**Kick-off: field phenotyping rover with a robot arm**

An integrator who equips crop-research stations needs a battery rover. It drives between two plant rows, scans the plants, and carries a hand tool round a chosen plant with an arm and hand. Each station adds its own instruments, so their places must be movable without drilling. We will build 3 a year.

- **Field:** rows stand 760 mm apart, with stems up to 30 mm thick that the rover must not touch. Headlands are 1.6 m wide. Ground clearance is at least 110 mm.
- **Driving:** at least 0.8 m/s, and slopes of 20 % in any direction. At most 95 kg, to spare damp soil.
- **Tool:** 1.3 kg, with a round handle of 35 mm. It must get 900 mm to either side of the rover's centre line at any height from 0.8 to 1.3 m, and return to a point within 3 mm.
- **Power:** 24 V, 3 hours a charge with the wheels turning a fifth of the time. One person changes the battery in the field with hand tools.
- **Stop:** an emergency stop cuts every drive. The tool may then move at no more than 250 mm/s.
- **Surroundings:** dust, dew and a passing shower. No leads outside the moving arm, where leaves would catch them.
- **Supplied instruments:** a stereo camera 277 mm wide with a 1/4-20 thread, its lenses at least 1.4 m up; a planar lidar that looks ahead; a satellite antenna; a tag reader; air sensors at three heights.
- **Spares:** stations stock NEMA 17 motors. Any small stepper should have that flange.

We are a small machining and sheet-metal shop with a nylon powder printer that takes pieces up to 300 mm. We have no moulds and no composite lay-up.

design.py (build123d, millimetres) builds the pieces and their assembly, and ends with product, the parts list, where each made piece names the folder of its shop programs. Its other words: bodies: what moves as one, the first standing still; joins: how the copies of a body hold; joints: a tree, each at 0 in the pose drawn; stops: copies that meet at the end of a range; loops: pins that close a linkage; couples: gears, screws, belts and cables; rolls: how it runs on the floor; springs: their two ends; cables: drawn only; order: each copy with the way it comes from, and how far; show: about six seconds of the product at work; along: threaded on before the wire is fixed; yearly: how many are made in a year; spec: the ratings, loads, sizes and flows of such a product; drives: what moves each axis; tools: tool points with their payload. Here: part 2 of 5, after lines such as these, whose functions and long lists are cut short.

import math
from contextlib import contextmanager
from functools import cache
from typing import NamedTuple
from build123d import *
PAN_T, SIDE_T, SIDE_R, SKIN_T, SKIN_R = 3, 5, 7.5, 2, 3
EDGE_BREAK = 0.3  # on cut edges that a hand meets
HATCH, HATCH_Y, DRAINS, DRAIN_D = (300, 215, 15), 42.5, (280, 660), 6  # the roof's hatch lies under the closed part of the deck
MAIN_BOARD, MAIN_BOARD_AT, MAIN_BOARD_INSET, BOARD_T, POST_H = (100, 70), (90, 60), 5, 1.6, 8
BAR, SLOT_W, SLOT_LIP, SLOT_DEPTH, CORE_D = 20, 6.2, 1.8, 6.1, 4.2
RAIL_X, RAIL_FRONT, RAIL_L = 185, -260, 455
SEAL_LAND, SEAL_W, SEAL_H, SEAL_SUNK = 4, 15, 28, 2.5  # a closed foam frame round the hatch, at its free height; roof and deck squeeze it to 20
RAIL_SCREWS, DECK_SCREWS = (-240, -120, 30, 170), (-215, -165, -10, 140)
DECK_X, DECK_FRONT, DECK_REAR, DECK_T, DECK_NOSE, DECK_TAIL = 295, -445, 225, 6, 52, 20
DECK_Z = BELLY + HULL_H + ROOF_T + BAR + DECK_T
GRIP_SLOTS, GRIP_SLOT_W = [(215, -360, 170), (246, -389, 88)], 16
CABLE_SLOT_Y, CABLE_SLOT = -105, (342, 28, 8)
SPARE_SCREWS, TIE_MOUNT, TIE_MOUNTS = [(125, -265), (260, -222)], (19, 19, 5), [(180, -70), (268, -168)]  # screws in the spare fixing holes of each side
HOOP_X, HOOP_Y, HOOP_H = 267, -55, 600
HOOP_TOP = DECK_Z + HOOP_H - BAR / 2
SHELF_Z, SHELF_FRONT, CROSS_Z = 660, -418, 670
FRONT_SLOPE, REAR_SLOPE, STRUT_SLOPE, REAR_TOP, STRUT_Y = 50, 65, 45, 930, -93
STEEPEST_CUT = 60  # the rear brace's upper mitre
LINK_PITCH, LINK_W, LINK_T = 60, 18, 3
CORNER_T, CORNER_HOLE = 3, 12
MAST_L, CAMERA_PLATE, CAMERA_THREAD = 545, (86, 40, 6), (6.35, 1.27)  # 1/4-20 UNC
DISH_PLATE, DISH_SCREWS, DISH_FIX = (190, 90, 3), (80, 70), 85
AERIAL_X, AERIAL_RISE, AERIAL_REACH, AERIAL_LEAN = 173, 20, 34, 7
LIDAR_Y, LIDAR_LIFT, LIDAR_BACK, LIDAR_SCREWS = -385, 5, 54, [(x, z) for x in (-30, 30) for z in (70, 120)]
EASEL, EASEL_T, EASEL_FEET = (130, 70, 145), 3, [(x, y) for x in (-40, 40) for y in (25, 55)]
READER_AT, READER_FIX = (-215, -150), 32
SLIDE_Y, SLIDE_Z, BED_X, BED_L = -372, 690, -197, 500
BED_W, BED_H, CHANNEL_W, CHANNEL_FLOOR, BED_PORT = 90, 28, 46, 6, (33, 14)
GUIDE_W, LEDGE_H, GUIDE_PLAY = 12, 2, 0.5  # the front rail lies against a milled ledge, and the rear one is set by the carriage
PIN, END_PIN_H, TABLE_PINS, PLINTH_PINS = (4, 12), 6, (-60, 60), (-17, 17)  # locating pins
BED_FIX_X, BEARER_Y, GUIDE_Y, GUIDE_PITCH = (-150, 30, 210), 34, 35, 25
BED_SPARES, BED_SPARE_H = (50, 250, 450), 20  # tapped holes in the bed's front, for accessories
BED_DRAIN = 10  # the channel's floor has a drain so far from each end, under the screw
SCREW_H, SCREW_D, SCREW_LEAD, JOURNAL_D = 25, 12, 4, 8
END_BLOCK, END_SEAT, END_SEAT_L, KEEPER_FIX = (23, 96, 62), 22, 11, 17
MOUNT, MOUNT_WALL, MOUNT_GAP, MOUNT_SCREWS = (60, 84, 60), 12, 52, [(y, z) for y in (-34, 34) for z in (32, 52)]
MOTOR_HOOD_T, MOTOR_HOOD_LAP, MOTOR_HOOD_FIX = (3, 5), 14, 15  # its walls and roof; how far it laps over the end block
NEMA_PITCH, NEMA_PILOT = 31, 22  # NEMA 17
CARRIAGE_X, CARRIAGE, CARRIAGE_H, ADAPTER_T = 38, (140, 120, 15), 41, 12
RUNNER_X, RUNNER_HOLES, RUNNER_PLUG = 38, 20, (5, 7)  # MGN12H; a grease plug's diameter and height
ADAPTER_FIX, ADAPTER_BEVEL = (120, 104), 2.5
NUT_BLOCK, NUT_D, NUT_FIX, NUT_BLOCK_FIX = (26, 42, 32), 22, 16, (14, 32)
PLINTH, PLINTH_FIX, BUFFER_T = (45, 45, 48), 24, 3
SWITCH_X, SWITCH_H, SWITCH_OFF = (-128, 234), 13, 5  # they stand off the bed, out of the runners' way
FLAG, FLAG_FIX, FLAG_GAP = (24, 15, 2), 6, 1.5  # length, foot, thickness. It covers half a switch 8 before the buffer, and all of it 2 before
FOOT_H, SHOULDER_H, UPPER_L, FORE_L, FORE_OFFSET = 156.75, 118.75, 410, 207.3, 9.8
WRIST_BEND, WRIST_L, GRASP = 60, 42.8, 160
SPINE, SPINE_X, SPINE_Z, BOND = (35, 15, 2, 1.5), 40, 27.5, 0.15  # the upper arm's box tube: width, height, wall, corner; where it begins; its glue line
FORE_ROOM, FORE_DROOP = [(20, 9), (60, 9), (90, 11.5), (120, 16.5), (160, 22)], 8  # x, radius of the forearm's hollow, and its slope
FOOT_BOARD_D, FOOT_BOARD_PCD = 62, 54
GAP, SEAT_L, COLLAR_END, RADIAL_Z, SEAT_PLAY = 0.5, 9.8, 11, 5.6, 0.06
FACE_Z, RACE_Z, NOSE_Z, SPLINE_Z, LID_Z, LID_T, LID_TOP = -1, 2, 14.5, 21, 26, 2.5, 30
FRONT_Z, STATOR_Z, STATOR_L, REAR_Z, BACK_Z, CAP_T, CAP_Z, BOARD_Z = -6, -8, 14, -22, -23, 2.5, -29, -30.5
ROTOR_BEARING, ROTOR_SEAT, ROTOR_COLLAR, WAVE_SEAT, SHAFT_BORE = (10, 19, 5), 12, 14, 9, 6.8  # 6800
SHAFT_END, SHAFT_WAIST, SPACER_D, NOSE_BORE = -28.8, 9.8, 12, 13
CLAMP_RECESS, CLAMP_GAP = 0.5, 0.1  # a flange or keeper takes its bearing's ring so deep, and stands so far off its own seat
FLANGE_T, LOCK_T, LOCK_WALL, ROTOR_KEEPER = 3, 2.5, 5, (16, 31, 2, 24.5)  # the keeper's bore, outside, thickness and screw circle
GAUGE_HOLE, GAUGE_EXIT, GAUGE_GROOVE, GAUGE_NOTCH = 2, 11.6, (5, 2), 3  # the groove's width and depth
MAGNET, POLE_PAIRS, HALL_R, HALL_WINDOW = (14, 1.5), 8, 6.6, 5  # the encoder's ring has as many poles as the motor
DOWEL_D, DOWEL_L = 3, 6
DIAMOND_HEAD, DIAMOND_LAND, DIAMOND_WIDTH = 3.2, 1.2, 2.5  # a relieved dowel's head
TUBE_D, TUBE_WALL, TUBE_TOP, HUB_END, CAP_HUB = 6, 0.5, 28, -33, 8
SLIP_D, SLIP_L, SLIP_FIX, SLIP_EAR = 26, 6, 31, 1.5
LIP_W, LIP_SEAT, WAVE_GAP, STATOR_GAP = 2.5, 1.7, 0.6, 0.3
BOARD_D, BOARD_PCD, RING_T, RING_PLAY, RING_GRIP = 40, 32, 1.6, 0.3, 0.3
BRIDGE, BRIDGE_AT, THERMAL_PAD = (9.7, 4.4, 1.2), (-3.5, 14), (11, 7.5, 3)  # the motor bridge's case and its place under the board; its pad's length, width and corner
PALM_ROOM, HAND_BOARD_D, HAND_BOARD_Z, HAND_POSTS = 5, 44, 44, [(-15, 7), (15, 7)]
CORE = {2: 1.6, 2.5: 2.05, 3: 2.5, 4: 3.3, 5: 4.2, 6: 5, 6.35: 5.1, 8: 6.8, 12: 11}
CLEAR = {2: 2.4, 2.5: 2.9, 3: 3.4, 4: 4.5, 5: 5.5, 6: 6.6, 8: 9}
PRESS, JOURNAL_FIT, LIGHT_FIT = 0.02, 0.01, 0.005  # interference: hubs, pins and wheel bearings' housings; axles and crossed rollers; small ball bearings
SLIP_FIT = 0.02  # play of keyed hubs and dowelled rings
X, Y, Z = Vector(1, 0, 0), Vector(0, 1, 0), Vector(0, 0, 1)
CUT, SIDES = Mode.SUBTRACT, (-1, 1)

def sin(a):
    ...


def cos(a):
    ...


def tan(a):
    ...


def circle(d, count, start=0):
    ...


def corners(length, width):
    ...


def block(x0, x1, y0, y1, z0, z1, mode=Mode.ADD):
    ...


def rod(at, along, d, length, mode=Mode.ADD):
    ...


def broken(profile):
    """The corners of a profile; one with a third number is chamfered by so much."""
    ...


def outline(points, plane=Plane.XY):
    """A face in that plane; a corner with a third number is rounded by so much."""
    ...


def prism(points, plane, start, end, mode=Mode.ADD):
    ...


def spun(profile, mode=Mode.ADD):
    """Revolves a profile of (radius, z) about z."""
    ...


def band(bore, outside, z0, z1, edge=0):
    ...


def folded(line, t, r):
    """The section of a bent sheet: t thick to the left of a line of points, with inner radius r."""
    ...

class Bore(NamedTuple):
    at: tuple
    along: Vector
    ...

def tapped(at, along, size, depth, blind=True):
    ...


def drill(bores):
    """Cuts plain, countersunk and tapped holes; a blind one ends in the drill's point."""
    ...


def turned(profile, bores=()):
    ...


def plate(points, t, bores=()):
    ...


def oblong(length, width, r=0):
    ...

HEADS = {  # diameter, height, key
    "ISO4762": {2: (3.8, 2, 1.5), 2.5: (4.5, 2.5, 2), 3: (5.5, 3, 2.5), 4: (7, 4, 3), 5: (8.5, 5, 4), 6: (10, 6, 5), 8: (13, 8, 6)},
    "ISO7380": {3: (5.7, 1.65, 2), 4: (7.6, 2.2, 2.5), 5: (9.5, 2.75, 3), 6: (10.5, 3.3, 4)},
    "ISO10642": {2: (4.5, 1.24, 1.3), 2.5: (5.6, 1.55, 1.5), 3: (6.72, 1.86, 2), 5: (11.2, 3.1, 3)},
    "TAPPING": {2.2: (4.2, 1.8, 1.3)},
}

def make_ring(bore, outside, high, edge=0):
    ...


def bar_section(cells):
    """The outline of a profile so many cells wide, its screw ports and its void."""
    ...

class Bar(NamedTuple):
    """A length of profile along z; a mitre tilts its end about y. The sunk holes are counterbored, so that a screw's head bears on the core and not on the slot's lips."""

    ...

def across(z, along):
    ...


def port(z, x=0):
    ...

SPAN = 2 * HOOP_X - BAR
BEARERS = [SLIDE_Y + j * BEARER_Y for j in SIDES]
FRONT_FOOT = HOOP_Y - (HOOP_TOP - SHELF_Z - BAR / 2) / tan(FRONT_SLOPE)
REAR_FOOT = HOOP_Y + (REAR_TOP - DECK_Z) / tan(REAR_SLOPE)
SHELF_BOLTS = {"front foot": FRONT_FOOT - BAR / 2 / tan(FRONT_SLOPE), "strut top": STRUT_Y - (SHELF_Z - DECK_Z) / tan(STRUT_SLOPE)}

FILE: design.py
BARS = {
    "Deck rail": Bar(RAIL_L, sunk=[across(y - RAIL_FRONT, -X) for y in RAIL_SCREWS]),
    "Post": Bar(HOOP_H, [port(0), across(HOOP_TOP - DECK_Z, X)], sunk=[across(CROSS_Z - DECK_Z, X)], edge=EDGE_BREAK),
    "Top bar": Bar(SPAN, [port(0), port(SPAN)], sunk=[across(SPAN / 2 + i * BAR / 2, X) for i in SIDES]),
    "Cross bar": Bar(SPAN, [port(0), port(SPAN)]),
    "Shelf rail": Bar(HOOP_Y - BAR / 2 - SHELF_FRONT, [across(y - SHELF_FRONT, Y) for y in SHELF_BOLTS.values()], sunk=[across(y - SHELF_FRONT, X) for y in BEARERS], edge=EDGE_BREAK),
    "Bearer": Bar(2 * HOOP_X + BAR, sunk=[across(HOOP_X + BAR / 2 + x, X) for x in BED_FIX_X], edge=EDGE_BREAK),
    "Front brace": Bar((HOOP_Y - BAR / 2 - FRONT_FOOT) / cos(FRONT_SLOPE), [], (FRONT_SLOPE - 90, FRONT_SLOPE)),
    "Rear brace": Bar((REAR_FOOT - HOOP_Y - BAR / 2) / cos(REAR_SLOPE) - BAR / 2 * (tan(REAR_SLOPE) - tan(STEEPEST_CUT)), [], (REAR_SLOPE - 90, STEEPEST_CUT)),
    "Strut": Bar((SHELF_Z - BAR / 2 - DECK_Z) / sin(STRUT_SLOPE), [], (STRUT_SLOPE - 90, STRUT_SLOPE - 90)),
    "Mast": Bar(MAST_L, [port(z, i * BAR / 2) for z in (0, MAST_L) for i in SIDES], cells=2),
}
RAIL_SPOT = 9  # counterbore down to the slot's floor


def make_bar(name):
    bar = BARS[name]
    edge, ports, voids = bar_section(bar.cells)
    with BuildPart() as part:
        with BuildSketch(Plane.XY.offset(-BAR)):
            Polygon(*edge, align=None)
            for void in voids:
                Polygon(*void, align=None, mode=CUT)
            with Locations(*[(x, 0) for x in ports]):
                Circle(CORE_D / 2, mode=CUT)
        extrude(amount=bar.length + 2 * BAR)
        for z, mitre, keep in zip((0, bar.length), bar.mitres, (Keep.TOP, Keep.BOTTOM)):
            split(bisect_by=Plane(origin=(0, 0, z), z_dir=(-sin(mitre), 0, cos(mitre))), keep=keep)
        if bar.edge:
            chamfer(part.edges().filter_by(Plane.XY), bar.edge)
        for bores in (bar.bores + bar.sunk, [b._replace(d=RAIL_SPOT, depth=SLOT_DEPTH) for b in bar.sunk]):
            if bores:
                drill(bores)
    return part.part


def make_joining_plate():
    return plate([(x + LINK_PITCH / 2, y, r) for x, y, r in oblong(LINK_PITCH + LINK_W, LINK_W, 8)], LINK_T, [Bore((x, 0, 0), Z, CLEAR[5], LINK_T) for x in (0, LINK_PITCH)])


FOOT_CORNERS = [STRUT_Y - CORNER_HOLE / tan(STRUT_SLOPE), REAR_FOOT - CORNER_HOLE / tan(REAR_SLOPE)]
EASEL_Y = LIDAR_Y + LIDAR_BACK
DECK_TAPS = [(i * (HOOP_X - BAR / 2 - CORNER_HOLE), y) for i in SIDES for y in FOOT_CORNERS] + [(x, EASEL_Y + y) for x, y in EASEL_FEET]
DECK_TAPS += [(READER_AT[0], READER_AT[1] + j * READER_FIX) for j in SIDES]
DECK_TAPS += [(i * x, y) for i in SIDES for x, y in SPARE_SCREWS]
DECK_BORES = [tapped((x, y, 0), -Z, 5, DECK_T, False) for x, y in DECK_TAPS]


def make_deck():
    """Its top lies at z = 0."""
    half = [(DECK_X - DECK_NOSE, DECK_FRONT, 6), (DECK_X, DECK_FRONT + DECK_NOSE, 6), (DECK_X, DECK_REAR - DECK_TAIL, 6), (DECK_X - DECK_TAIL, DECK_REAR, 6)]
    with BuildPart() as part:
        prism(half + [(-x, y, r) for x, y, r in half[::-1]], Plane.XY, -DECK_T, 0)
        with BuildSketch():
            for i in SIDES:
                for x, y, length in GRIP_SLOTS:
                    with Locations((i * x, y)):
                        RectangleRounded(length, GRIP_SLOT_W, 5, rotation=i * 45)
            with Locations((0, CABLE_SLOT_Y)):
                RectangleRounded(*CABLE_SLOT)
        extrude(amount=-DECK_T, mode=CUT)
        drill([Bore((i * x, y, 0), -Z, CLEAR[5], DECK_T) for i in SIDES for x, y in [(HOOP_X, HOOP_Y), *((RAIL_X, y) for y in DECK_SCREWS)]] + DECK_BORES)
    return part.part


def make_deck_seal():
    with BuildPart() as part:
        for grow, mode in ((SEAL_LAND + SEAL_W, Mode.ADD), (SEAL_LAND, CUT)):
            prism(oblong(HATCH[0] + 2 * grow, HATCH[1] + 2 * grow, HATCH[2] + grow), Plane.XY, -SEAL_SUNK, SEAL_H - SEAL_SUNK, mode)
    return part.part


def make_slot_grommet():
    with BuildPart() as part:
        prism(oblong(CABLE_SLOT[0] + 6, CABLE_SLOT[1] + 6, CABLE_SLOT[2] + 3), Plane.XY, 0, 1)
        prism(oblong(*CABLE_SLOT), Plane.XY, -DECK_T, 0)
        prism(oblong(CABLE_SLOT[0] + 6, CABLE_SLOT[1] + 6, CABLE_SLOT[2] + 3), Plane.XY, -DECK_T - 1, -DECK_T)
        prism(oblong(CABLE_SLOT[0] - 2, CABLE_SLOT[1] - 2, CABLE_SLOT[2] - 1), Plane.XY, -DECK_T - 1, 1, CUT)
    return part.part


def make_tie_mount():
    """A self-adhesive base with a saddle for a cable tie."""
    length, width, high = TIE_MOUNT
    with BuildPart() as part:
        prism(oblong(length, width, 2), Plane.XY, 0, 2)
        prism([(-6, 2), (6, 2), (4, high, 1), (-4, high, 1)], Plane.XZ, -4, 4)
        block(-2.5, 2.5, -4, 4, 2, high - 1.2, CUT)
    return part.part


def make_lidar_bracket():
    """An upright at y = 0, with a foot and two wings folded back."""
    width, depth, high = EASEL
    t, x, low = EASEL_T, width / 2, 20
    with BuildPart() as part:
        prism(folded([(0, high), (0, 0), (depth, 0)], t, t), Plane.YZ, -x + 3 * t, x - 3 * t)
        prism(folded([(-x, depth - 15), (-x, 0), (x, 0), (x, depth - 15)], t, t), Plane.XY, low, high)
        prism([(22, high), (depth - 15, low + 20), (depth, low + 20), (depth, high)], Plane.YZ, -x, x, CUT)
        drill([Bore((u, v, 0), Z, CLEAR[5], t) for u, v in EASEL_FEET] + [Bore((u, 0, v + LIDAR_LIFT), Y, CLEAR[5], t) for u, v in LIDAR_SCREWS])
    return part.part


LIDAR_BORES = [tapped((u, LIDAR_BACK, v), -Y, 5, 9) for u, v in LIDAR_SCREWS]
LIDAR_R, LIDAR_SIDE = 51, (30, (68, 104))  # half its width; the fixing holes in its sides, which screws blank
LIDAR_SIDE_BORES = [tapped((i * LIDAR_R, LIDAR_SIDE[0], z), X * -i, 5, 9) for i in SIDES for z in LIDAR_SIDE[1]]
HOOD_H, LIDAR_H, LIDAR_CAP, LIDAR_PLUGS, PLUG_L = 57, 142, 162, [(-24, 22), (26, 26)], 38
PANEL, PANEL_Z, PANEL_ARCH, PANEL_FACE = (38, 30), 103, 7, 46  # the indicator panel, under its arched brow
DIGIT, DIGIT_Z, LAMP_D, LAMP_GRID, SERVICE = (8, 13), 111, 6, (24, 14), (14, 22)


def lidar_plan(grow=0):
    r = LIDAR_R + grow
    return [(-r, -r, r - 1), (r, -r, r - 1), (r, LIDAR_BACK, 6), (-r, LIDAR_BACK, 6)]


def make_lidar_body():
    with BuildPart() as part:
        prism(lidar_plan(), Plane.XY, HOOD_H, LIDAR_H)
        x, low, high = PANEL[0] / 2, PANEL_Z - PANEL[1] / 2, PANEL_Z + PANEL[1] / 2
        with BuildSketch(Plane.XZ.offset(PANEL_FACE)):
            with BuildLine():
                Polyline((-x, high), (-x, low), (x, low), (x, high))
                ThreePointArc((x, high), (0, high + PANEL_ARCH), (-x, high))
            make_face()
        extrude(amount=LIDAR_R - PANEL_FACE, dir=-Y, mode=CUT)
        block(-SERVICE[0] / 2, SERVICE[0] / 2, -LIDAR_R, -PANEL_FACE, HOOD_H, HOOD_H + SERVICE[1], CUT)
        drill(LIDAR_BORES + LIDAR_SIDE_BORES)
    return part.part


def make_lidar_display():
    """The window of the digit."""
    with BuildPart() as part:
        prism([(u, v + DIGIT_Z, r) for u, v, r in oblong(*DIGIT, 1)], Plane.XZ, PANEL_FACE, PANEL_FACE + 1)
    return part.part


def make_lamp(d):
    return turned([(0, 0), (d / 2, 0), (d / 2, 1.2, 0.5), (0, 1.2)])


def make_lidar_flap():
    """It covers the service socket."""
    with BuildPart() as part:
        prism([(u, v + HOOD_H + SERVICE[1] / 2, r) for u, v, r in oblong(*SERVICE, 1)], Plane.XZ, PANEL_FACE, LIDAR_R - 0.5)
    return part.part


def make_lidar_hood():
    return turned([(0, 0), (42, 0, 3), (43, 14), (38, 16), (44, 46), (47, 47), (47, HOOD_H), (0, HOOD_H)])


def make_lidar_cap():
    with BuildPart() as part:
        prism(lidar_plan(1), Plane.XY, LIDAR_H, LIDAR_CAP)
        chamfer(part.faces().sort_by(Axis.Z)[-1].edges(), 4)
        for u, v in LIDAR_PLUGS:
            rod((u, v, LIDAR_CAP), Z, 15, PLUG_L)
        rod((0, 24, LIDAR_CAP), Z, 15, 14)
    return part.part


def make_tag_reader():
    with BuildPart() as part:
        prism(oblong(40, 2 * READER_FIX + 16, 5), Plane.XY, 0, 3)
        prism(oblong(44, 44, 6), Plane.XY, 3, 78)
        rod((0, 0, 78), Z, 18, 18)
        rod((10, 8, 50), Vector(3, 2, 1.5), 20, 66)
        drill([Bore((0, j * READER_FIX, 0), Z, CLEAR[5], 3) for j in SIDES])
    return part.part


def make_reader_head():
    return turned([(0, 96), (15, 96, 3), (16, 122), (13, 136), (7, 143), (0, 144)])


DISH_BORES = [tapped((u, v, 0), Z, 4, 8) for u, v in corners(*DISH_SCREWS)]
DISH_SEAM, SEAM_W = (76, 57), 0.8  # radius and height of the radome's seam; the width of a moulded case's seam


def make_antenna_plate():
    t = DISH_PLATE[2]
    return plate(oblong(*DISH_PLATE[:2], 20), t, [Bore((u, v, 0), Z, CLEAR[4], t) for u, v in corners(*DISH_SCREWS)] + [Bore((i * DISH_FIX, 0, 0), Z, CLEAR[5], t) for i in SIDES])


def make_antenna():
    with BuildPart() as part:
        revolve(outline([(0, 0), (64, 0, 4), (73, 22, 30), (78, 66, 7), (60, 76, 40), (0, 79)], Plane.XZ), Axis.Z)
        spun(band(2 * DISH_SEAM[0], 2 * DISH_SEAM[0] + 6, DISH_SEAM[1], DISH_SEAM[1] + SEAM_W), CUT)
        drill(DISH_BORES)
    return part.part


def make_aerial_bracket():
    """Its foot is screwed down at the origin, and its shelf lies toward +x."""
    with BuildPart() as part:
        prism(folded([(-9, 0), (16, 0), (16, AERIAL_RISE - SKIN_T), (AERIAL_REACH + 11, AERIAL_RISE - SKIN_T)], SKIN_T, SKIN_T), Plane.XZ, -9, 9)
        drill([Bore((0, 0, 0), Z, CLEAR[5], SKIN_T), Bore((AERIAL_REACH, 0, AERIAL_RISE), -Z, CLEAR[6], SKIN_T)])
    return part.part


AERIAL_THREAD = [Bore((0, 0, 0), -Z, 6, 8, True)]


def make_aerial():
    with BuildPart() as part:
        spun([(0, -8), (3, -8), (3, 0), (6.5, 0), (6.5, 24, 2), (0, 24)])
        add(Solid.make_cone(6, 4.5, 146, Plane(origin=(0, 0, 20), z_dir=(sin(AERIAL_LEAN), 0, cos(AERIAL_LEAN)))))
    return part.part


CAMERA_PLATE_BORES = [tapped((0, 0, CAMERA_PLATE[2]), -Z, CAMERA_THREAD[0], CAMERA_PLATE[2], False)]
CAMERA_PLATE_BORES += [Bore((i * BAR / 2, 0, CAMERA_PLATE[2]), -Z, CLEAR[5], CAMERA_PLATE[2], sink=11.2) for i in SIDES]
CAMERA, BASELINE, CAMERA_BORE, JAM_NUT = (277, 42, 37), 120, [tapped((0, 0, 0), Z, CAMERA_THREAD[0], 8)], 4
CAMERA_STUD = [Bore((0, 0, 0), Z, CAMERA_THREAD[0], 16, True)]
CAMERA_END, CAMERA_LAMP, CAMERA_LAMP_D = 3, (44, 11), 4  # the end covers' thickness; the status lamp's x and z


def make_camera_plate():
    return plate(oblong(*CAMERA_PLATE[:2], 4), CAMERA_PLATE[2], CAMERA_PLATE_BORES)


def make_camera():
    length, depth, high = CAMERA
    with BuildPart() as part:
        prism([(u, v + high / 2, r) for u, v, r in oblong(depth, high, 3)], Plane.YZ, -length / 2, length / 2)
        chamfer([edge for face in part.faces().filter_by(Plane.YZ) for edge in face.edges()], 1)
        for x in (i * (length / 2 - CAMERA_END) - SEAM_W / 2 for i in SIDES):
            block(x, x + SEAM_W, -depth, depth, -1, high + 1, CUT)
            prism([(u, v + high / 2, r) for u, v, r in oblong(depth - 2 * SEAM_W, high - 2 * SEAM_W, 2)], Plane.YZ, x, x + SEAM_W)
        for k in (-1, 0, 1):
            block(k * BASELINE - 11.5, k * BASELINE + 11.5, -depth / 2, 3 - depth / 2, high / 2 - 12.5, high / 2 + 12.5, CUT)
        drill(CAMERA_BORE)
    return part.part


def make_lens():
    with BuildPart() as part:
        prism(oblong(23, 25), Plane.XY, 0, 2)
        spun([(0, 2), (9, 2), (9, 3), (6, 3.6), (0, 4)])
    return part.part


def make_air_sensor():
    with BuildPart() as part:
        block(-8, 8, -8, 12, 0, 3)
        block(-8, 18, 12, 56, 0, 14)
        for y in range(18, 40, 5):
            block(-5, 15, y, y + 2, 11, 14, CUT)  # louvres
        rod((5, 48, 14), Z, 8, 2)  # light cell
        drill([Bore((0, 0, 0), Z, CLEAR[5], 3)])
    return part.part


# ---------------------------------------------------------------- slide


def pin_holes(points, along, play):
    """Reamed holes for one half of a locating pin each."""
    return [Bore(tuple(p), along, PIN[0] + play, PIN[1] / 2 + 1, blind=True) for p in points]


GUIDE_SCREWS = [GUIDE_PITCH * (k + 0.5) for k in range(BED_L // GUIDE_PITCH)]
BED_BORES = [tapped((x, j * GUIDE_Y, BED_H), -Z, 3, 6.5) for x in GUIDE_SCREWS for j in SIDES]
BED_BORES += [tapped((x - BED_X, j * BEARER_Y, 0), Z, 5, 9.5) for x in BED_FIX_X for j in SIDES]
BED_BORES += [tapped((x - BED_X, BED_W / 2, SWITCH_H), -Y, 3, 7.5) for x in SWITCH_X]
BED_BORES += [tapped((x, -BED_W / 2, BED_SPARE_H), Y, 3, 6) for x in BED_SPARES]
BED_BORES += [tapped((x, j * BED_PORT[0], BED_PORT[1]), -X if x else X, 5, 15) for x in (0, BED_L) for j in SIDES]
BED_BORES += [Bore((x, 0, 0), Z, DRAIN_D, CHANNEL_FLOOR) for x in (BED_DRAIN, BED_L - BED_DRAIN)]
BED_PINS = [pin_holes([(x, j * BED_PORT[0], END_PIN_H) for j in SIDES], -X if x else X, -PRESS) for x in (0, BED_L)]
LEDGES = (-GUIDE_Y - GUIDE_W / 2, GUIDE_Y + GUIDE_W / 2 + GUIDE_PLAY)


def make_bed():
    with BuildPart() as part:
        block(0, BED_L, -BED_W / 2, BED_W / 2, 0, BED_H + LEDGE_H)
        block(0, BED_L, *LEDGES, BED_H, BED_H + LEDGE_H, CUT)
        block(0, BED_L, -CHANNEL_W / 2, CHANNEL_W / 2, CHANNEL_FLOOR, BED_H, CUT)
        drill(BED_BORES + BED_PINS[0] + BED_PINS[1])
    return part.part


def make_guide_rail():
    with BuildPart() as part:
        half = [(GUIDE_W / 2 - notch, z) for notch, z in ((0, 0), (0, 4), (1, 5), (0, 6), (0, 8))]
        prism(half + [(-y, z) for y, z in half[::-1]], Plane.YZ, 0.5, BED_L - 0.5)
        drill([Bore((x, 0, 8), -Z, 3.5, 8) for x in GUIDE_SCREWS])
        drill([Bore((x, 0, 8), -Z, 6, 4.5) for x in GUIDE_SCREWS])
    return part.part


RUNNER_BORES = [tapped((u, v, 13), -Z, 3, 3.5, False) for u, v in corners(RUNNER_HOLES, RUNNER_HOLES)]


def make_runner():
    half = [(13.5, 13), (13.5, 3), (6.05, 3), (6.05, 4), (5.07, 5), (6.05, 6), (6.05, 8.05)]
    with BuildPart() as part:
        prism(half + [(-y, z) for y, z in half[::-1]], Plane.YZ, -22.7, 22.7)
        for j in SIDES:  # the plugs of its side grease ports
            rod((0, j * half[0][0], RUNNER_PLUG[1]), Y * j, RUNNER_PLUG[0], 0.8)
            prism([(u, v + RUNNER_PLUG[1]) for u, v in circle(2.3, 6)], Plane.XZ, -j * half[0][0] - 1, -j * half[0][0] + 1, CUT)
        drill(RUNNER_BORES)
    return part.part


# An end block lies with its outer face at z = 0, x across the slide and y up from the bed's underside.
END_SPOT, END_CLEAR, END_SCREW_H = 6, 18, 11
END_PORTS = [(j * BED_PORT[0], BED_PORT[1]) for j in SIDES]
END_BORES = [tapped((y, z, 0), -Z, 4, 10) for y, z in MOUNT_SCREWS] + [tapped((j * KEEPER_FIX, SCREW_H, 0), -Z, 3, 7) for j in SIDES]
END_OUTLINE = [(u, v + END_BLOCK[2] / 2, r) for u, v, r in oblong(*END_BLOCK[1:], 1.5)]
END_THROUGH = [(y, z) for y, z in MOUNT_SCREWS if z > BED_H + 10]  # the upper tap holes are drilled through
DUST_RING = (SCREW_D + 0.1, END_CLEAR + 0.2, 3)  # bore, outside, width
END_PINS = pin_holes([(j * BED_PORT[0], END_PIN_H, -END_BLOCK[0]) for j in SIDES], Z, SLIP_FIT)
END_SIDE_BORES = [tapped((j * END_BLOCK[1] / 2, END_SCREW_H, -END_BLOCK[0] / 2), X * -j, 4, 7) for j in SIDES]  # for accessories


def make_end_block():
    t = END_BLOCK[0]
    with BuildPart() as part:
        prism(END_OUTLINE, Plane.XY, -t, 0)
        drill([Bore((0, SCREW_H, 0), -Z, END_CLEAR, t)] + [Bore((u, v, 0), -Z, d, t) for points, d in ((END_PORTS, CLEAR[5]), (END_THROUGH, CORE[4])) for u, v in points])
        drill([Bore((0, SCREW_H, 0), -Z, END_SEAT + JOURNAL_FIT, END_SEAT_L)] + [Bore((u, v, 0), -Z, 10, END_SPOT) for u, v in END_PORTS] + END_BORES + END_PINS + END_SIDE_BORES)
    return part.part


def make_keeper():
    return plate(oblong(2 * KEEPER_FIX + 10, 30, 5), LINK_T, [Bore((0, 0, 0), Z, END_CLEAR, LINK_T)] + [Bore((j * KEEPER_FIX, 0, 0), Z, CLEAR[3], LINK_T) for j in SIDES])


# The motor mount's open end lies at x = 0 and the motor's face toward -x.
MOUNT_HALF = [(-MOUNT[0], MOUNT[1] / 2, 1.5), (0, MOUNT[1] / 2), (0, MOUNT_GAP / 2), (MOUNT_WALL - MOUNT[0], MOUNT_GAP / 2, 7.5)]
MOUNT_OUTLINE = MOUNT_HALF + [(p[0], -p[1], *p[2:]) for p in MOUNT_HALF[::-1]]
NEMA_HOLES = [(y, SCREW_H + z) for y, z in corners(NEMA_PITCH, NEMA_PITCH)]
MOUNT_BORES = [Bore((-MOUNT[0], y, z), X, CLEAR[3], MOUNT_WALL) for y, z in NEMA_HOLES] + [Bore((-MOUNT[0], 0, SCREW_H), X, NEMA_PILOT + 0.5, MOUNT_WALL)]
MOUNT_BORES += [Bore((x, y, z), way, CLEAR[4], MOUNT[0] / 2 + 1) for y, z in MOUNT_SCREWS for x, way in ((-MOUNT[0], X), (0, -X))]


HOOD_TAPS = [tapped((MOUNT_WALL / 2 - MOUNT[0], j * MOTOR_HOOD_FIX, MOUNT[2]), -Z, 3, 8) for j in SIDES]


def make_motor_mount():
    return plate(MOUNT_OUTLINE, MOUNT[2], MOUNT_BORES + HOOD_TAPS)


def make_motor_hood():
    """It keeps rain off the slide's motor and coupling, and is open below. Its origin is the mount's."""
    wall, roof = MOTOR_HOOD_T
    far, half, top, lead = -MOUNT[0] - STEPPER_L - 2 * wall, MOUNT[1] / 2, MOUNT[2], 4 - MOUNT[0] - STEPPER_L
    with BuildPart() as part:
        prism([(far, -half, 3), (MOTOR_HOOD_LAP, -half), (MOTOR_HOOD_LAP, half), (far, half, 3)], Plane.XY, 0, top + roof)
        block(far + wall, -MOUNT[0], wall - half, half - wall, -1, top, CUT)
        block(-MOUNT[0] - 0.5, MOTOR_HOOD_LAP + 1, -half - 1, half + 1, -1, top, CUT)
        block(-1, MOTOR_HOOD_LAP + 1, -half - 1, half + 1, top - 1, END_BLOCK[2] + 0.5, CUT)  # the end block stands higher than the mount
        block(lead - 4, lead + 4, 0, half + 1, -1, SCREW_H + 4, CUT)  # the motor's lead
        drill([Bore(b.at, Z, CLEAR[3], roof) for b in HOOD_TAPS])
    return part.part


STEPPER_BORES, STEPPER_L = [tapped((u, v, 0), -Z, 3, 5, False) for u, v in corners(NEMA_PITCH, NEMA_PITCH)], 44


def make_stepper_cap(front):
    with BuildPart() as part:
        prism(broken([(*p, 3) for p in oblong(42, 42)]), Plane.XY, *((-8, 0) if front else (-STEPPER_L, 8 - STEPPER_L)))
        if front:
            rod((0, 0, 0), Z, NEMA_PILOT, 2)
            drill(STEPPER_BORES + [Bore((0, 0, -8), Z, 5.1, 10)])
    return part.part


def make_stepper_stack():
    return plate(broken([(*p, 5) for p in oblong(42, 42)]), STEPPER_L - 16, [Bore((0, 0, 0), Z, 26.2, STEPPER_L - 16)])


def make_stepper_rotor():
    return turned([(0, 9 - STEPPER_L), (13, 9 - STEPPER_L), (13, -9), (2.5, -9), (2.5, 24), (0, 24)])


COUPLING_SEATS = [(19.5, 2.5), (36.5, 3)]  # where a set screw bears: along the axis, and the shaft's radius
COUPLING_BORES = [tapped((0, 9.5, z), -Y, 3, 7.5, False) for z, _ in COUPLING_SEATS]


def make_coupling():
    return turned([(2.5, 14), (9.5, 14, 0.5), (9.5, 25), (7, 25), (7, 31), (9.5, 31), (9.5, 42, 0.5), (3, 42), (3, 28), (2.5, 28)], COUPLING_BORES)


# The ball screw's z runs from the bed's motor end. Its groove is left off
SHOULDER_IN, FLOAT, END_CAP_T = END_BLOCK[0] - END_SEAT_L, 0.5, 3  # the far bearing floats so much each way, between the shoulder and a cap
LOCK_THREAD = [Bore((0, 0, -END_BLOCK[0]), -Z, JOURNAL_D, 10, True)]


def make_ball_screw():
    r, j, seat, far = SCREW_D / 2, JOURNAL_D / 2, (JOURNAL_D + LIGHT_FIT) / 2, BED_L + SHOULDER_IN + FLOAT
    near = [(0, -52), (3, -52), (3, -33), (j, -33), (j, -END_BLOCK[0]), (seat, -END_BLOCK[0]), (seat, -SHOULDER_IN), (r, -SHOULDER_IN)]
    return turned(near + [(r, far), (seat, far), (seat, far + 7.5, 0.5), (0, far + 7.5)])


def make_end_cap():
    r = END_SEAT / 2 + 0.04
    return turned([(0, 0), (0, -1), (r - 2, -1), (r - 2, -END_CAP_T), (r, -END_CAP_T, 0.4), (r, 0)])


def make_ball_nut():
    with BuildPart() as part:
        spun([(SCREW_D / 2 + 0.03, -8), (21, -8), (21, 0), (NUT_D / 2, 0), (NUT_D / 2, 27), (SCREW_D / 2 + 0.03, 27)])
        block(-25, 25, -15, 15, -8, 27, Mode.INTERSECT)
        drill([Bore((j * NUT_FIX, 0, 0), -Z, CLEAR[4], 8) for j in SIDES])
    return part.part


# The nut block's z runs along the screw from the nut's flange, and y is up.
NUT_BLOCK_BORES = [tapped((j * NUT_FIX, 0, 0), Z, 4, 10) for j in SIDES]
NUT_BLOCK_TOP = [tapped((v, NUT_BLOCK[2] / 2, NUT_BLOCK[0] / 2 + u), -Y, 4, 8) for u, v in corners(*NUT_BLOCK_FIX)]
NUT_BORE = NUT_D + 0.1


def make_nut_block():
    return plate(oblong(*NUT_BLOCK[1:], 1), NUT_BLOCK[0], [Bore((0, 0, 0), Z, NUT_BORE, NUT_BLOCK[0])] + NUT_BLOCK_BORES + NUT_BLOCK_TOP)


RUNNERS = corners(2 * RUNNER_X, 2 * GUIDE_Y)
RUNNER_SCREWS = [(x + b.at[0], y + b.at[1]) for x, y in RUNNERS for b in RUNNER_BORES]
CARRIAGE_SPOT, ADAPTER_SPOT = 6, 6

CARRIAGE_CLEAR = [(RUNNER_SCREWS, CLEAR[3], 6), (corners(*NUT_BLOCK_FIX), CLEAR[4], 8)]  # places, hole, counterbore
CARRIAGE_BORES = [tapped((u, v, CARRIAGE[2]), -Z, 5, CARRIAGE[2], False) for u, v in corners(*ADAPTER_FIX)]
FLAG_TAPS = [tapped((i * FLAG_FIX, CARRIAGE[1] / 2, CARRIAGE[2] / 2), -Y, 3, 7.5) for i in SIDES]
ADAPTER_CLEAR = [(corners(*ADAPTER_FIX), CLEAR[5], 10)]
ADAPTER_BORES = [tapped((u, v, ADAPTER_T), -Z, 5, ADAPTER_T, False) for u, v in corners(PLINTH_FIX, PLINTH_FIX)]
TABLE_OUTLINE = oblong(*CARRIAGE[:2], 2)
CARRIAGE_PINS = pin_holes([(x, 0, CARRIAGE[2]) for x in TABLE_PINS], -Z, -PRESS)
ADAPTER_PINS = pin_holes([(x, 0, ADAPTER_T) for x in PLINTH_PINS], -Z, -PRESS)
ADAPTER_PIN_HOLES = ADAPTER_PINS + pin_holes([(x, 0, 0) for x in TABLE_PINS], Z, SLIP_FIT)


def table(t, clear, spot, bores, bevel=0):
    with BuildPart() as part:
        prism(TABLE_OUTLINE, Plane.XY, 0, t)
        if bevel:
            prism(broken([(-CARRIAGE[1] / 2, 0), (CARRIAGE[1] / 2, 0), (CARRIAGE[1] / 2, t, bevel), (-CARRIAGE[1] / 2, t, bevel)]), Plane.YZ, -CARRIAGE[0] / 2, CARRIAGE[0] / 2, Mode.INTERSECT)
        drill([Bore((u, v, t), -Z, d, t) for places, d, _ in clear for u, v in places] + bores)
        drill([Bore((u, v, t), -Z, d, spot) for places, _, d in clear for u, v in places])
    return part.part


def make_carriage():
    return table(CARRIAGE[2], CARRIAGE_CLEAR, CARRIAGE_SPOT, CARRIAGE_BORES + CARRIAGE_PINS + FLAG_TAPS)


def make_adapter():
    return table(ADAPTER_T, ADAPTER_CLEAR, ADAPTER_SPOT, ADAPTER_BORES + ADAPTER_PIN_HOLES, ADAPTER_BEVEL)


PLINTH_OUTLINE = oblong(*PLINTH[:2], 3)
PLINTH_BORES = [Bore((u, v, PLINTH[2]), -Z, CLEAR[5] + 1, PLINTH[2]) for u, v in corners(PLINTH_FIX, PLINTH_FIX)] + [Bore((0, 0, PLINTH[2]), -Z, 18, PLINTH[2])]
PLINTH_PIN_HOLES = pin_holes([(0, y, PLINTH[2]) for y in PLINTH_PINS], -Z, -PRESS) + pin_holes([(x, 0, 0) for x in PLINTH_PINS], Z, SLIP_FIT)


def make_plinth():
    return plate(PLINTH_OUTLINE, PLINTH[2], PLINTH_BORES + PLINTH_PIN_HOLES)


SWITCH_TOP = 17


def make_limit_switch():
    """Inductive; its face of 12 x 8 looks along y, at the flag."""
    with BuildPart() as part:
        block(-6, 6, -6, SWITCH_TOP, 0, 3)
        block(-6, 6, 6, SWITCH_TOP, 3, 8)
        drill([Bore((0, 0, 0), Z, CLEAR[3], 3)])
    return part.part


def make_switch_flag():
    """It hangs on the carriage's rear face, and its foot passes over the switches. Its origin is the carriage's."""
    length, foot, t = FLAG
    back, low = CARRIAGE[1] / 2 + t, SWITCH_H + SWITCH_TOP + FLAG_GAP - CARRIAGE_H
    with BuildPart() as part:
        prism(folded([(back - foot, low), (back, low), (back, CARRIAGE[2] - 1)], t, t), Plane.YZ, -length / 2, length / 2)
        drill([Bore(b.at, Y, CLEAR[3], t) for b in FLAG_TAPS])
    return part.part


def make_buffer():
    return turned([(0, -BUFFER_T), (4.2, -BUFFER_T), (5, 0), (0, 0)])


# ---------------------------------------------------------------- joint modules

CAP_BOSS, READER_D, FLEX_BOSS, DIAPHRAGM = 38, 20, 2, 0.4
FRONT_TOP, CEILING_Z = FRONT_Z + ROTOR_BEARING[2], FRONT_Z + CLAMP_RECESS + CLAMP_GAP
KEEPER_Z, GROOVE_Z, FLANGE_Z = FRONT_Z + CLAMP_RECESS - ROTOR_KEEPER[2], CEILING_Z + GAUGE_GROOVE[1], RACE_Z + CLAMP_RECESS - FLANGE_T
KEEPER_SCREWS = circle(ROTOR_KEEPER[3], 3, 90)


def radial(m):
    """The ways in which a shell's screws point."""
    return [Vector(x, y, 0) for x, y in circle(2, m.count, 180 / m.count)]


def radial_bores(m, z):
    depth = round(m.reach - (m.collar - m.seat) / 2 + 1, 1)
    return [tapped(way * (m.seat / 2) + Z * z, -way, 3, depth) for way in radial(m)]


def cap_circle(m):
    return m.motor[0] + 6


def gauge_side(m):
    """Its x points between two of the flexspline's screws, to the side where the torque gauge's lead runs."""
    return Rot(0, 0, 180 - 180 / m.count)


def gauge_way(m, r):
    return tuple((gauge_side(m) * Pos(r, 0, 0)).position)[:2]


def gauge_groove(m):
    """The ends of the groove that takes the gauge's lead over the stator and down its seat."""
    width, deep = GAUGE_GROOVE
    return gauge_way(m, GAUGE_EXIT + (width - GAUGE_HOLE) / 2), gauge_way(m, m.motor[0] / 2 + deep - width / 2)


def gauge_notch(m):
    """The ends of the notch in the cap's rim. It is open, so that the cap goes on past the lead and its plug."""
    return gauge_way(m, m.motor[0] / 2 + 0.2 + GAUGE_NOTCH / 2), gauge_way(m, m.motor[0] / 2 + 6 + GAUGE_NOTCH)


def groove(ends, width, z0, z1):
    with BuildSketch(Plane.XY.offset(z0)) as sketch:
        SlotCenterPoint((Vector(ends[0]) + Vector(ends[1])) / 2, ends[1], width)
    extrude(sketch.sketch, z1 - z0, mode=CUT)


def race_top(m):
    return RACE_Z + m.cross[2]


def flange_screws(m):
    return circle(m.flange[1], 2 * m.count, 90 / m.count)


def cap_screws(m):
    return circle(cap_circle(m), 3, 60)


def lid_screws(m):
    return circle(m.spline - 6, m.count)


def nose_screws(m):
    return circle(m.nose[1], m.count)


def nose_dowels(m):
    """A round dowel and a diamond pin centre the flexspline, and with the screws take its torque."""
    return [Bore((u, v, NOSE_Z), -Z, DOWEL_D - PRESS, DOWEL_L - FLEX_BOSS + 0.5, blind=True) for u, v in circle(m.nose[1], 2, 180 / m.count)]


def spline_dowels(m):
    """The output's recess centres the circular spline. Two diamond pins take its torque, and leave it free along their own line."""
    return [Bore((u, v, SPLINE_Z), -Z, DOWEL_D - PRESS, DOWEL_L / 2 + 0.5, blind=True) for u, v in circle(m.spline - 6, 2, 180 / m.count)]


def housing_profile(m):
    """The crossed roller bearing's seat is 1.5 shorter than its ring, so that the lock ring bears on the ring alone."""
    seat, back, bore, nose, step = m.seat / 2, m.motor[0] / 2 + 6, m.motor[0] / 2, (m.cross[0] + JOURNAL_FIT) / 2, race_top(m) - 1.5
    race, rest, way = (ROTOR_BEARING[1] - LIGHT_FIT) / 2, ROTOR_KEEPER[0] / 2, NOSE_BORE / 2
    return [
        (bore, BACK_Z, 0.4), (back, BACK_Z, 0.3), (back, -SEAT_L), (seat, -SEAT_L, 0.5), (seat, FACE_Z, 0.3), (nose + 2.5, FACE_Z), (nose + 2.5, RACE_Z), (nose, RACE_Z), (nose, step, 0.3),
        (m.lock / 2, step), (m.lock / 2, NOSE_Z, 0.4), (way, NOSE_Z, 0.3), (way, FRONT_TOP + 0.5), (rest, FRONT_TOP + 0.5), (rest, FRONT_TOP), (race, FRONT_TOP), (race, CEILING_Z, 0.3),
        (bore - 2, CEILING_Z), (bore - 2, STATOR_Z), (bore, STATOR_Z),
    ]


def nose_thread(m):
    return [Bore((0, 0, NOSE_Z), -Z, m.lock, NOSE_Z - race_top(m) + 0.2, True)]


def housing_bores(m):
    """The gauge's lead runs in one straight hole from the nose to the motor's room, and so meets nothing that turns."""
    top, end = Vector(*gauge_way(m, m.nose[1] / 2), NOSE_Z), Vector(*gauge_way(m, GAUGE_EXIT), GROOVE_Z)
    way = (end - top).normalized()
    bores = [tapped((u, v, NOSE_Z), -Z, m.nose[0], 7) for u, v in nose_screws(m)] + [tapped((u, v, BACK_Z), Z, 2, 4.5) for u, v in cap_screws(m)]
    bores += [tapped((u, v, CEILING_Z), Z, 2, 4.6) for u, v in KEEPER_SCREWS]
    return radial_bores(m, -RADIAL_Z) + bores + [Bore(tuple(top - way * 0.2), way, GAUGE_HOLE, round((end - top).length + 0.5, 1))]


def make_housing(m):
    with BuildPart() as part:
        spun(housing_profile(m))
        groove(gauge_groove(m), GAUGE_GROOVE[0], BACK_Z, GROOVE_Z)
        drill(housing_bores(m) + nose_dowels(m))
    return part.part


def lock_ring_profile(m, bore):
    """It is relieved outside the bearing's inner ring."""
    low, land, r = race_top(m), m.cross[0] / 2 + 2.8, m.lock / 2 + LOCK_WALL
    return [(bore / 2, low), (land, low), (land + 0.3, low + 0.3), (r, low + 0.3, 0.2), (r, low + LOCK_T, 0.2), (bore / 2, low + LOCK_T)]


def lock_ring_thread(m):
    return [Bore((0, 0, race_top(m) + LOCK_T), -Z, m.lock, LOCK_T, True)]


def lock_ring_bores(m):
    """For a pin spanner."""
    return [Bore((u, v, race_top(m) + LOCK_T), -Z, 2, LOCK_T) for u, v in circle(m.lock + LOCK_WALL, 4)]


def make_lock_ring(m):
    """It clamps the crossed roller bearing's inner ring on the housing's shoulder, and is set with thread-locker."""
    return turned(lock_ring_profile(m, m.lock), lock_ring_bores(m))


FLANGE_SEAT = FLANGE_Z + FLANGE_T + CLAMP_GAP


def output_profile(m):
    seat, body, race, rest = m.seat / 2, m.spline / 2 + 2, (m.cross[1] - JOURNAL_FIT) / 2, m.cup / 2 + 1.2
    return [
        (race, FLANGE_SEAT, 0.3), (seat - LIP_W + 0.02, FLANGE_SEAT), (seat - LIP_W + 0.02, LIP_SEAT, 0.3), (seat, LIP_SEAT, 0.3), (seat, SEAT_L, 0.5), (body, SEAT_L),
        (body, SPLINE_Z + 2, 0.3), (m.spline / 2 + 0.02, SPLINE_Z + 2, 0.3), (m.spline / 2 + 0.02, SPLINE_Z), (rest, SPLINE_Z), (rest, race_top(m)), (race, race_top(m)),
    ]


def output_bores(m):
    bores = [tapped((u, v, SPLINE_Z), -Z, 2.5, 5.3) for u, v in lid_screws(m)] + [tapped((u, v, FLANGE_SEAT), Z, m.flange[0], 5.6) for u, v in flange_screws(m)]
    return radial_bores(m, RADIAL_Z) + bores


def make_output(m):
    return turned(output_profile(m), output_bores(m) + spline_dowels(m))


def flange_profile(m):
    r, race, rest, top = m.seat / 2 - LIP_W, m.cross[1] / 2 + 0.1, m.cup / 2 + 1.2, FLANGE_Z + FLANGE_T
    return [(rest, FLANGE_Z, 0.2), (r, FLANGE_Z, 0.3), (r, top, 0.2), (race, top), (race, RACE_Z), (rest, RACE_Z)]


def flange_bores(m):
    return [Bore((u, v, FLANGE_Z), Z, CLEAR[m.flange[0]], FLANGE_T, sink=HEADS["ISO10642"][m.flange[0]][0]) for u, v in flange_screws(m)]


def make_bearing_flange(m):
    """It clamps the crossed roller bearing's outer ring on the output's shoulder, and carries the seal."""
    return turned(flange_profile(m), flange_bores(m))


def make_joint_seal(m):
    """It has its fitted size, stretched by 3 % over the bearing's flange, and its lip runs on the housing's face."""
    r = m.seat / 2 - LIP_W
    return turned([(r - 0.04, 0.2), (r + 0.7, 0.2), (r + 1.5, FACE_Z - 0.1), (r + 2, FACE_Z - 0.1), (r + 1.3, 0.8), (r + 2.2, 0.8), (r + 2.2, LIP_SEAT), (r - 0.04, LIP_SEAT)])


def rotor_keeper_profile():
    bore, r, race, top = ROTOR_KEEPER[0] / 2, ROTOR_KEEPER[1] / 2, ROTOR_BEARING[1] / 2 + 0.05, FRONT_Z + CLAMP_RECESS
    return [(bore, KEEPER_Z, 0.2), (r, KEEPER_Z, 0.2), (r, top, 0.2), (race, top), (race, FRONT_Z), (bore, FRONT_Z)]


ROTOR_KEEPER_BORES = [Bore((u, v, KEEPER_Z), Z, CLEAR[2], ROTOR_KEEPER[2], sink=HEADS["ISO10642"][2][0]) for u, v in KEEPER_SCREWS]


def make_rotor_keeper():
    """It clamps the front rotor bearing's outer ring in the housing, so that this bearing takes the gear's thrust both ways."""
    return turned(rotor_keeper_profile(), ROTOR_KEEPER_BORES)


def lid_profile(m):
    body, pilot, top = m.spline / 2 + 2, m.spline / 2 + 0.02, LID_Z + LID_T
    return [
        (pilot, LID_Z - 2, 0.3), (body, LID_Z - 2, 0.3), (body, top, 0.5), (SLIP_FIX / 2 + 2.5, top), (SLIP_FIX / 2 + 2.5, LID_TOP, 0.3), (3.5, LID_TOP), (3.5, TUBE_TOP + 1), (READER_D / 2 + 0.1, TUBE_TOP + 1),
        (READER_D / 2 + 0.1, LID_Z + 0.6), (m.cup / 2 + 1.2, LID_Z + 0.6), (m.cup / 2 + 1.2, LID_Z), (pilot, LID_Z),
    ]


READER_LEAD, SLIP_SCREWS = 8.3, circle(SLIP_FIX, 2, 90)


def lid_bores(m):
    sunk = [Bore((u, v, LID_Z + LID_T), -Z, CLEAR[2.5], LID_T, sink=5.6) for u, v in lid_screws(m)]
    return sunk + [Bore((READER_LEAD, 0, LID_TOP), -Z, 1.5, LID_TOP - TUBE_TOP - 1)] + [tapped((u, v, LID_TOP), -Z, 2, LID_TOP - LID_Z - 0.6, False) for u, v in SLIP_SCREWS]


def make_lid(m):
    return turned(lid_profile(m), lid_bores(m))


WAVE_FLOOR = REAR_Z - ROTOR_BEARING[2] - WAVE_GAP


def cap_profile(m):
    """The rear bearing floats in it on a wave washer, and its hub carries the wire tube."""
    back, pilot, race, tube = m.motor[0] / 2 + 6, m.motor[0] / 2 - 0.02, (ROTOR_BEARING[1] + JOURNAL_FIT) / 2, (TUBE_D - PRESS) / 2
    pilot_end, inner, outer = STATOR_Z - STATOR_L - STATOR_GAP, CAP_Z - 0.3, BOARD_Z + 0.3
    return [
        (tube, HUB_END, 0.3), (CAP_HUB / 2, HUB_END, 0.2), (CAP_HUB / 2, outer), (9, outer), (9, CAP_Z), (CAP_BOSS / 2, CAP_Z, 0.3), (CAP_BOSS / 2, BACK_Z - CAP_T), (back, BACK_Z - CAP_T, 0.3),
        (back, BACK_Z), (pilot, BACK_Z), (pilot, pilot_end, 0.3), (pilot - 1.5, pilot_end), (pilot - 1.5, BACK_Z), (race, BACK_Z, 0.3), (race, WAVE_FLOOR), (7.6, WAVE_FLOOR), (7.6, inner), (tube, inner),
    ]


BOARD_SCREWS, MOTOR_LEAD = circle(BOARD_PCD, 2, 30), 15.5
HALL_TURNS = [j * 225 / POLE_PAIRS for j in SIDES]  # two and a half poles apart, for sine and cosine
HALLS = [(HALL_R * cos(turn), HALL_R * sin(turn)) for turn in HALL_TURNS]
BULK_AT, BULK_POCKET = (0, -14), (5, 6, 2.2)  # the bulk capacitor's place on the board; its pocket's run, width and depth
BULK_ENDS = [(BULK_AT[0] + i * BULK_POCKET[0] / 2, BULK_AT[1]) for i in SIDES]


def cap_bores(m):
    through = [Bore((u, v, BACK_Z - CAP_T), Z, CLEAR[2], CAP_T) for u, v in cap_screws(m)]
    return through + [Bore((-MOTOR_LEAD, 0, CAP_Z), Z, 2.5, BACK_Z - CAP_Z)] + [tapped((u, v, CAP_Z), Z, 2, 3.6) for u, v in BOARD_SCREWS]


def make_cap(m):
    """The board's two Hall sensors stand in windows of its end wall, 0.6 from the encoder's magnet, and its bulk capacitor in a pocket."""
    with BuildPart() as part:
        spun(cap_profile(m))
        groove(gauge_notch(m), GAUGE_NOTCH, BACK_Z - CAP_T, BACK_Z)
        groove([(x, -y) for x, y in BULK_ENDS], BULK_POCKET[1], CAP_Z, CAP_Z + BULK_POCKET[2])
        drill(cap_bores(m) + [Bore((u, v, HUB_END), Z, HALL_WINDOW, CAP_Z - HUB_END) for u, v in HALLS])
    return part.part


JOURNAL, MAGNET_SEAT, CAM_SEAT, WAVE_Z = ROTOR_BEARING[0] + LIGHT_FIT, ROTOR_SEAT + PRESS, WAVE_SEAT + PRESS, SPLINE_Z - 1
CAM_SEAT_Z = WAVE_Z - 0.2  # the wave generator stops on the spacer, short of the shaft's shoulder
SHAFT = [
    (SHAFT_BORE / 2, SHAFT_END), (JOURNAL / 2, SHAFT_END, 0.4), (JOURNAL / 2, REAR_Z), (MAGNET_SEAT / 2, REAR_Z, 0.3), (MAGNET_SEAT / 2, STATOR_Z - 1), (ROTOR_COLLAR / 2, STATOR_Z - 1),
    (ROTOR_COLLAR / 2, FRONT_Z, 0.8), (JOURNAL / 2, FRONT_Z), (JOURNAL / 2, FRONT_TOP), (SHAFT_WAIST / 2, FRONT_TOP + 0.5), (SHAFT_WAIST / 2, CAM_SEAT_Z), (CAM_SEAT / 2, CAM_SEAT_Z),
    (CAM_SEAT / 2, LID_Z, 0.4), (SHAFT_BORE / 2, LID_Z),
]
SPACER = band(ROTOR_BEARING[0], SPACER_D, FRONT_TOP, WAVE_Z, 0.15)


def make_rotor_shaft():
    return turned(SHAFT)


def make_rotor_spacer():
    return turned(SPACER)


TUBE_L = TUBE_TOP - HUB_END


def make_wire_tube():
    return make_ring(TUBE_D - 2 * TUBE_WALL, TUBE_D, TUBE_L)


def make_lead_bush():
    return turned(band(2, 2.45, CAP_Z, BACK_Z))


def round_board(d, holes):
    return turned([(0, 0), (d / 2, 0), (d / 2, BOARD_T), (0, BOARD_T)], [Bore((u, v, 0), Z, size, BOARD_T) for u, v, size in holes])


JOINT_BOARD_HOLES = [(0, 0, CAP_HUB + 0.4), (-MOTOR_LEAD, 0, 2.5)] + [(u, -v, 2.2) for u, v in BOARD_SCREWS]  # its top faces away from the motor
FOOT_BOARD_HOLES = [(u, v, 2.7) for u, v in circle(FOOT_BOARD_PCD, 4)]
HAND_BOARD_HOLES = [(u, -v, 2.7) for u, v in HAND_POSTS]  # its parts face the wrist


def make_joint_board():
    return round_board(BOARD_D, JOINT_BOARD_HOLES)


def make_thermal_pad():
    """It takes the motor bridge's heat to the cap. It is dispensed there and cures round the chip, so it doesn't bend the board, whose underside lies at z = 0."""
    with BuildPart() as part:
        prism(oblong(*THERMAL_PAD), Plane.XY, BOARD_Z - CAP_Z, 0)
        prism(oblong(*BRIDGE[:2]), Plane.XY, -BRIDGE[2], 0, CUT)
    return part.part


def make_foot_board():
    return round_board(FOOT_BOARD_D, FOOT_BOARD_HOLES)


def make_hand_board():
    return round_board(HAND_BOARD_D, HAND_BOARD_HOLES)


def make_stator(m):
    return turned(band(m.motor[1], m.motor[0] - 0.04, STATOR_Z - STATOR_L, STATOR_Z, 0.3))


def make_rotor(m):
    return turned(band(ROTOR_SEAT, m.motor[1] - 0.8, STATOR_Z - STATOR_L + 1, STATOR_Z - 1, 0.3))


def make_flexspline(m):
    boss, r, floor = m.boss / 2, m.cup / 2, NOSE_Z + FLEX_BOSS
    section = [(NOSE_BORE / 2, NOSE_Z), (boss, NOSE_Z), (boss, floor - DIAPHRAGM), (r, floor - DIAPHRAGM), (r, LID_Z), (r - 0.5, LID_Z), (r - 0.5, floor), (NOSE_BORE / 2, floor)]
    holes = [((u, v, NOSE_Z), CLEAR[m.nose[0]]) for u, v in nose_screws(m)] + [(b.at, DOWEL_D + SLIP_FIT) for b in nose_dowels(m)] + [((*gauge_way(m, m.nose[1] / 2), NOSE_Z), GAUGE_HOLE)]
    return turned(section, [Bore(at, Z, d, FLEX_BOSS) for at, d in holes])


def make_circular_spline(m):
    holes = [((u, v, SPLINE_Z), CLEAR[2.5]) for u, v in lid_screws(m)] + [(b.at, DOWEL_D + SLIP_FIT) for b in spline_dowels(m)]
    return turned(band(m.cup + 0.2, m.spline, SPLINE_Z, LID_Z, 0.3), [Bore(at, Z, d, LID_Z - SPLINE_Z) for at, d in holes])


def make_diamond_pin():
    """Its round shank is pressed in; its head bears only on two lands, toward y."""
    r, head, neck, tip = DOWEL_D / 2, (DOWEL_D - SLIP_FIT) / 2, DOWEL_L - DIAMOND_HEAD, DOWEL_D / 10
    with BuildPart() as part:
        spun([(0, 0), (r, 0, tip), (r, neck), (head, neck), (head, DOWEL_L, tip), (0, DOWEL_L)])
        for i in SIDES:
            prism([(i * x, y) for x, y in ((DIAMOND_LAND / 2, -r), (DIAMOND_WIDTH / 2, 0), (DIAMOND_LAND / 2, r), (DOWEL_D, r), (DOWEL_D, -r))], Plane.XY, neck, DOWEL_L, CUT)
    return part.part


def make_wave_generator(m):
    return turned(band(WAVE_SEAT, m.cup - 1.2, WAVE_Z, LID_Z, 0.15))


def make_torque_gauge(m):
    """It lies on the flexspline's thin diaphragm, which the rated torque strains by 275 millionths in a large module and 70 in a small one."""
    return turned(band(m.boss + 1, m.cup - 1.6, NOSE_Z + FLEX_BOSS, NOSE_Z + FLEX_BOSS + 0.2))


def make_wave_washer():  # its waves are drawn as a flat ring of their height
    """It has a gap, and clings in the bearing's seat."""
    return turned(band(15.6, ROTOR_BEARING[1] + 0.05, WAVE_FLOOR, WAVE_FLOOR + WAVE_GAP + 0.1))


def make_slip_ring():
    top, r = LID_TOP + SLIP_L, SLIP_D / 2
    with BuildPart() as part:
        with BuildSketch(Plane.XY.offset(LID_TOP)):
            SlotCenterToCenter(SLIP_FIX, 5, rotation=90)
        extrude(amount=SLIP_EAR)
        spun([(0, LID_TOP), (r, LID_TOP), (r, top, 1), (0, top)])
        spun([(0, LID_TOP), (2.6, LID_TOP), (2.6, LID_TOP + 1.5), (r - 1.5, LID_TOP + 1.5), (r - 1.5, top - 1.5), (0, top - 1.5)], CUT)
        drill([Bore((u, v, LID_TOP), Z, CLEAR[2], SLIP_EAR) for u, v in SLIP_SCREWS])
    return part.part


def make_slip_rotor():
    """A disc with rings on both faces; its ribbed stem pushes into the wire tube, and pulls out again."""
    stem, r, low, high = TUBE_D / 2 - TUBE_WALL + 0.02, SLIP_D / 2 - 1.6, LID_TOP + 1.55, LID_TOP + SLIP_L - 1.55
    return turned([(0, TUBE_TOP - 4), (stem, TUBE_TOP - 4, 0.3), (stem, low), (r, low), (r, high), (0, high)])


# ---------------------------------------------------------------- arm shells


def oval(inner, outer, half):
    a, b = Vector(inner[0], 0, inner[1]), Vector(outer[0], 0, outer[1])
    halves = []
    for side in SIDES:
        out = Y * (side * half)
        points = [(a + b) / 2 + (a - b) * (side * cos(22.5 * k) / 2) + out * sin(22.5 * k) for k in range(9)]
        halves.append(Edge.make_spline(points, [out * (math.pi / 8), out * (-math.pi / 8)], parameters=list(range(9)), scale=False))
    return halves


def smooth(rows, steps=3):
    """More rows, on curves that pass through the given ones and never overshoot them."""
    flat = [(*a, *b, half) for a, b, half in rows]
    rates = [[v - u for u, v in zip(a, b)] for a, b in zip(flat, flat[1:])]
    slopes = [rates[0], *([2 * p * q / (p + q) if p * q > 0 else 0 for p, q in zip(a, b)] for a, b in zip(rates, rates[1:])), rates[-1]]
    for i in range(steps * len(rates) + 1):
        k = min(i // steps, len(rates) - 1)
        t = i / steps - k
        r = [(1 + 2 * t) * (1 - t) ** 2 * a + t * (1 - t) ** 2 * p + t * t * (3 - 2 * t) * b + t * t * (t - 1) * q for a, b, p, q in zip(flat[k], flat[k + 1], slopes[k], slopes[k + 1])]
        yield r[:2], r[2:4], r[4]


def lofted(rows):
    """The solid that runs through the rows."""
    ovals = [oval(*r) for r in smooth(rows)]
    faces = [Shell.make_loft([Wire([pair[k]]) for pair in ovals]).face() for k in (0, 1)]
    return Solid(Shell(faces + [Face(Wire(ovals[k])) for k in (0, -1)]))


def screw_heads(m, side):
    return [way * (m.collar / 2 - 0.2) + Z * (side * RADIAL_Z) for way in radial(m)]


def collar_bores(m, side=1, frame=Location()):
    return [Bore(tuple((frame * Pos(at)).position), -way, CLEAR[3], 4, sink=6.72) for at, way in zip(screw_heads(m, side), radial(m))]


def collar_profile(m):
    """It slides over one half of a module up to a lip, and takes the radial screws."""
    bore, r, sleeve, end = (m.seat + SEAT_PLAY) / 2, m.collar / 2, m.sleeve[0] / 2, COLLAR_END + m.sleeve[1] - 0.2
    return [(bore, GAP, 0.4), (r, GAP, 0.2), (r, COLLAR_END), (sleeve, COLLAR_END), (sleeve, end, 0.3), (sleeve - 1.5, end), (sleeve - 1.5, SEAT_L), (bore, SEAT_L)]


def make_collar(m):
    return turned(collar_profile(m), collar_bores(m))


def socket_for(m, dome=()):
    """The room in a shell's end: the seat for a collar's sleeve, and that dome behind it."""
    r, end = m.sleeve[0] / 2 + BOND, COLLAR_END + m.sleeve[1]
    return turned([(0, COLLAR_END - 1), (r + 0.4, COLLAR_END - 1), (r + 0.4, COLLAR_END), (r, COLLAR_END + 0.4), (r, end), *dome, (0, dome[-1][1] if dome else end)])


# Where each link holds the next module, seen from the module that carries it.
SHOULDER_END = Pos(0, 0, SHOULDER_H) * Rot(0, -90, 0)
UPPER_END = Pos(UPPER_L, 0, 0) * Rot(180, 0, 0)
FORE_END = Pos(FORE_L, 0, FORE_OFFSET) * Rot(0, 90, 0)
WRIST_END = Pos(0, 0, WRIST_L) * Rot(0, WRIST_BEND, 0) * Pos(0, 0, WRIST_L)
TURNED_OVER, FAR_HALF = Rot(180, 0, 0), Pos(UPPER_L, 0, 0) * Rot(0, 0, 180)
FORE_AXIS = Pos(0, 0, 35) * Rot(0, 90 + FORE_DROOP, 0)
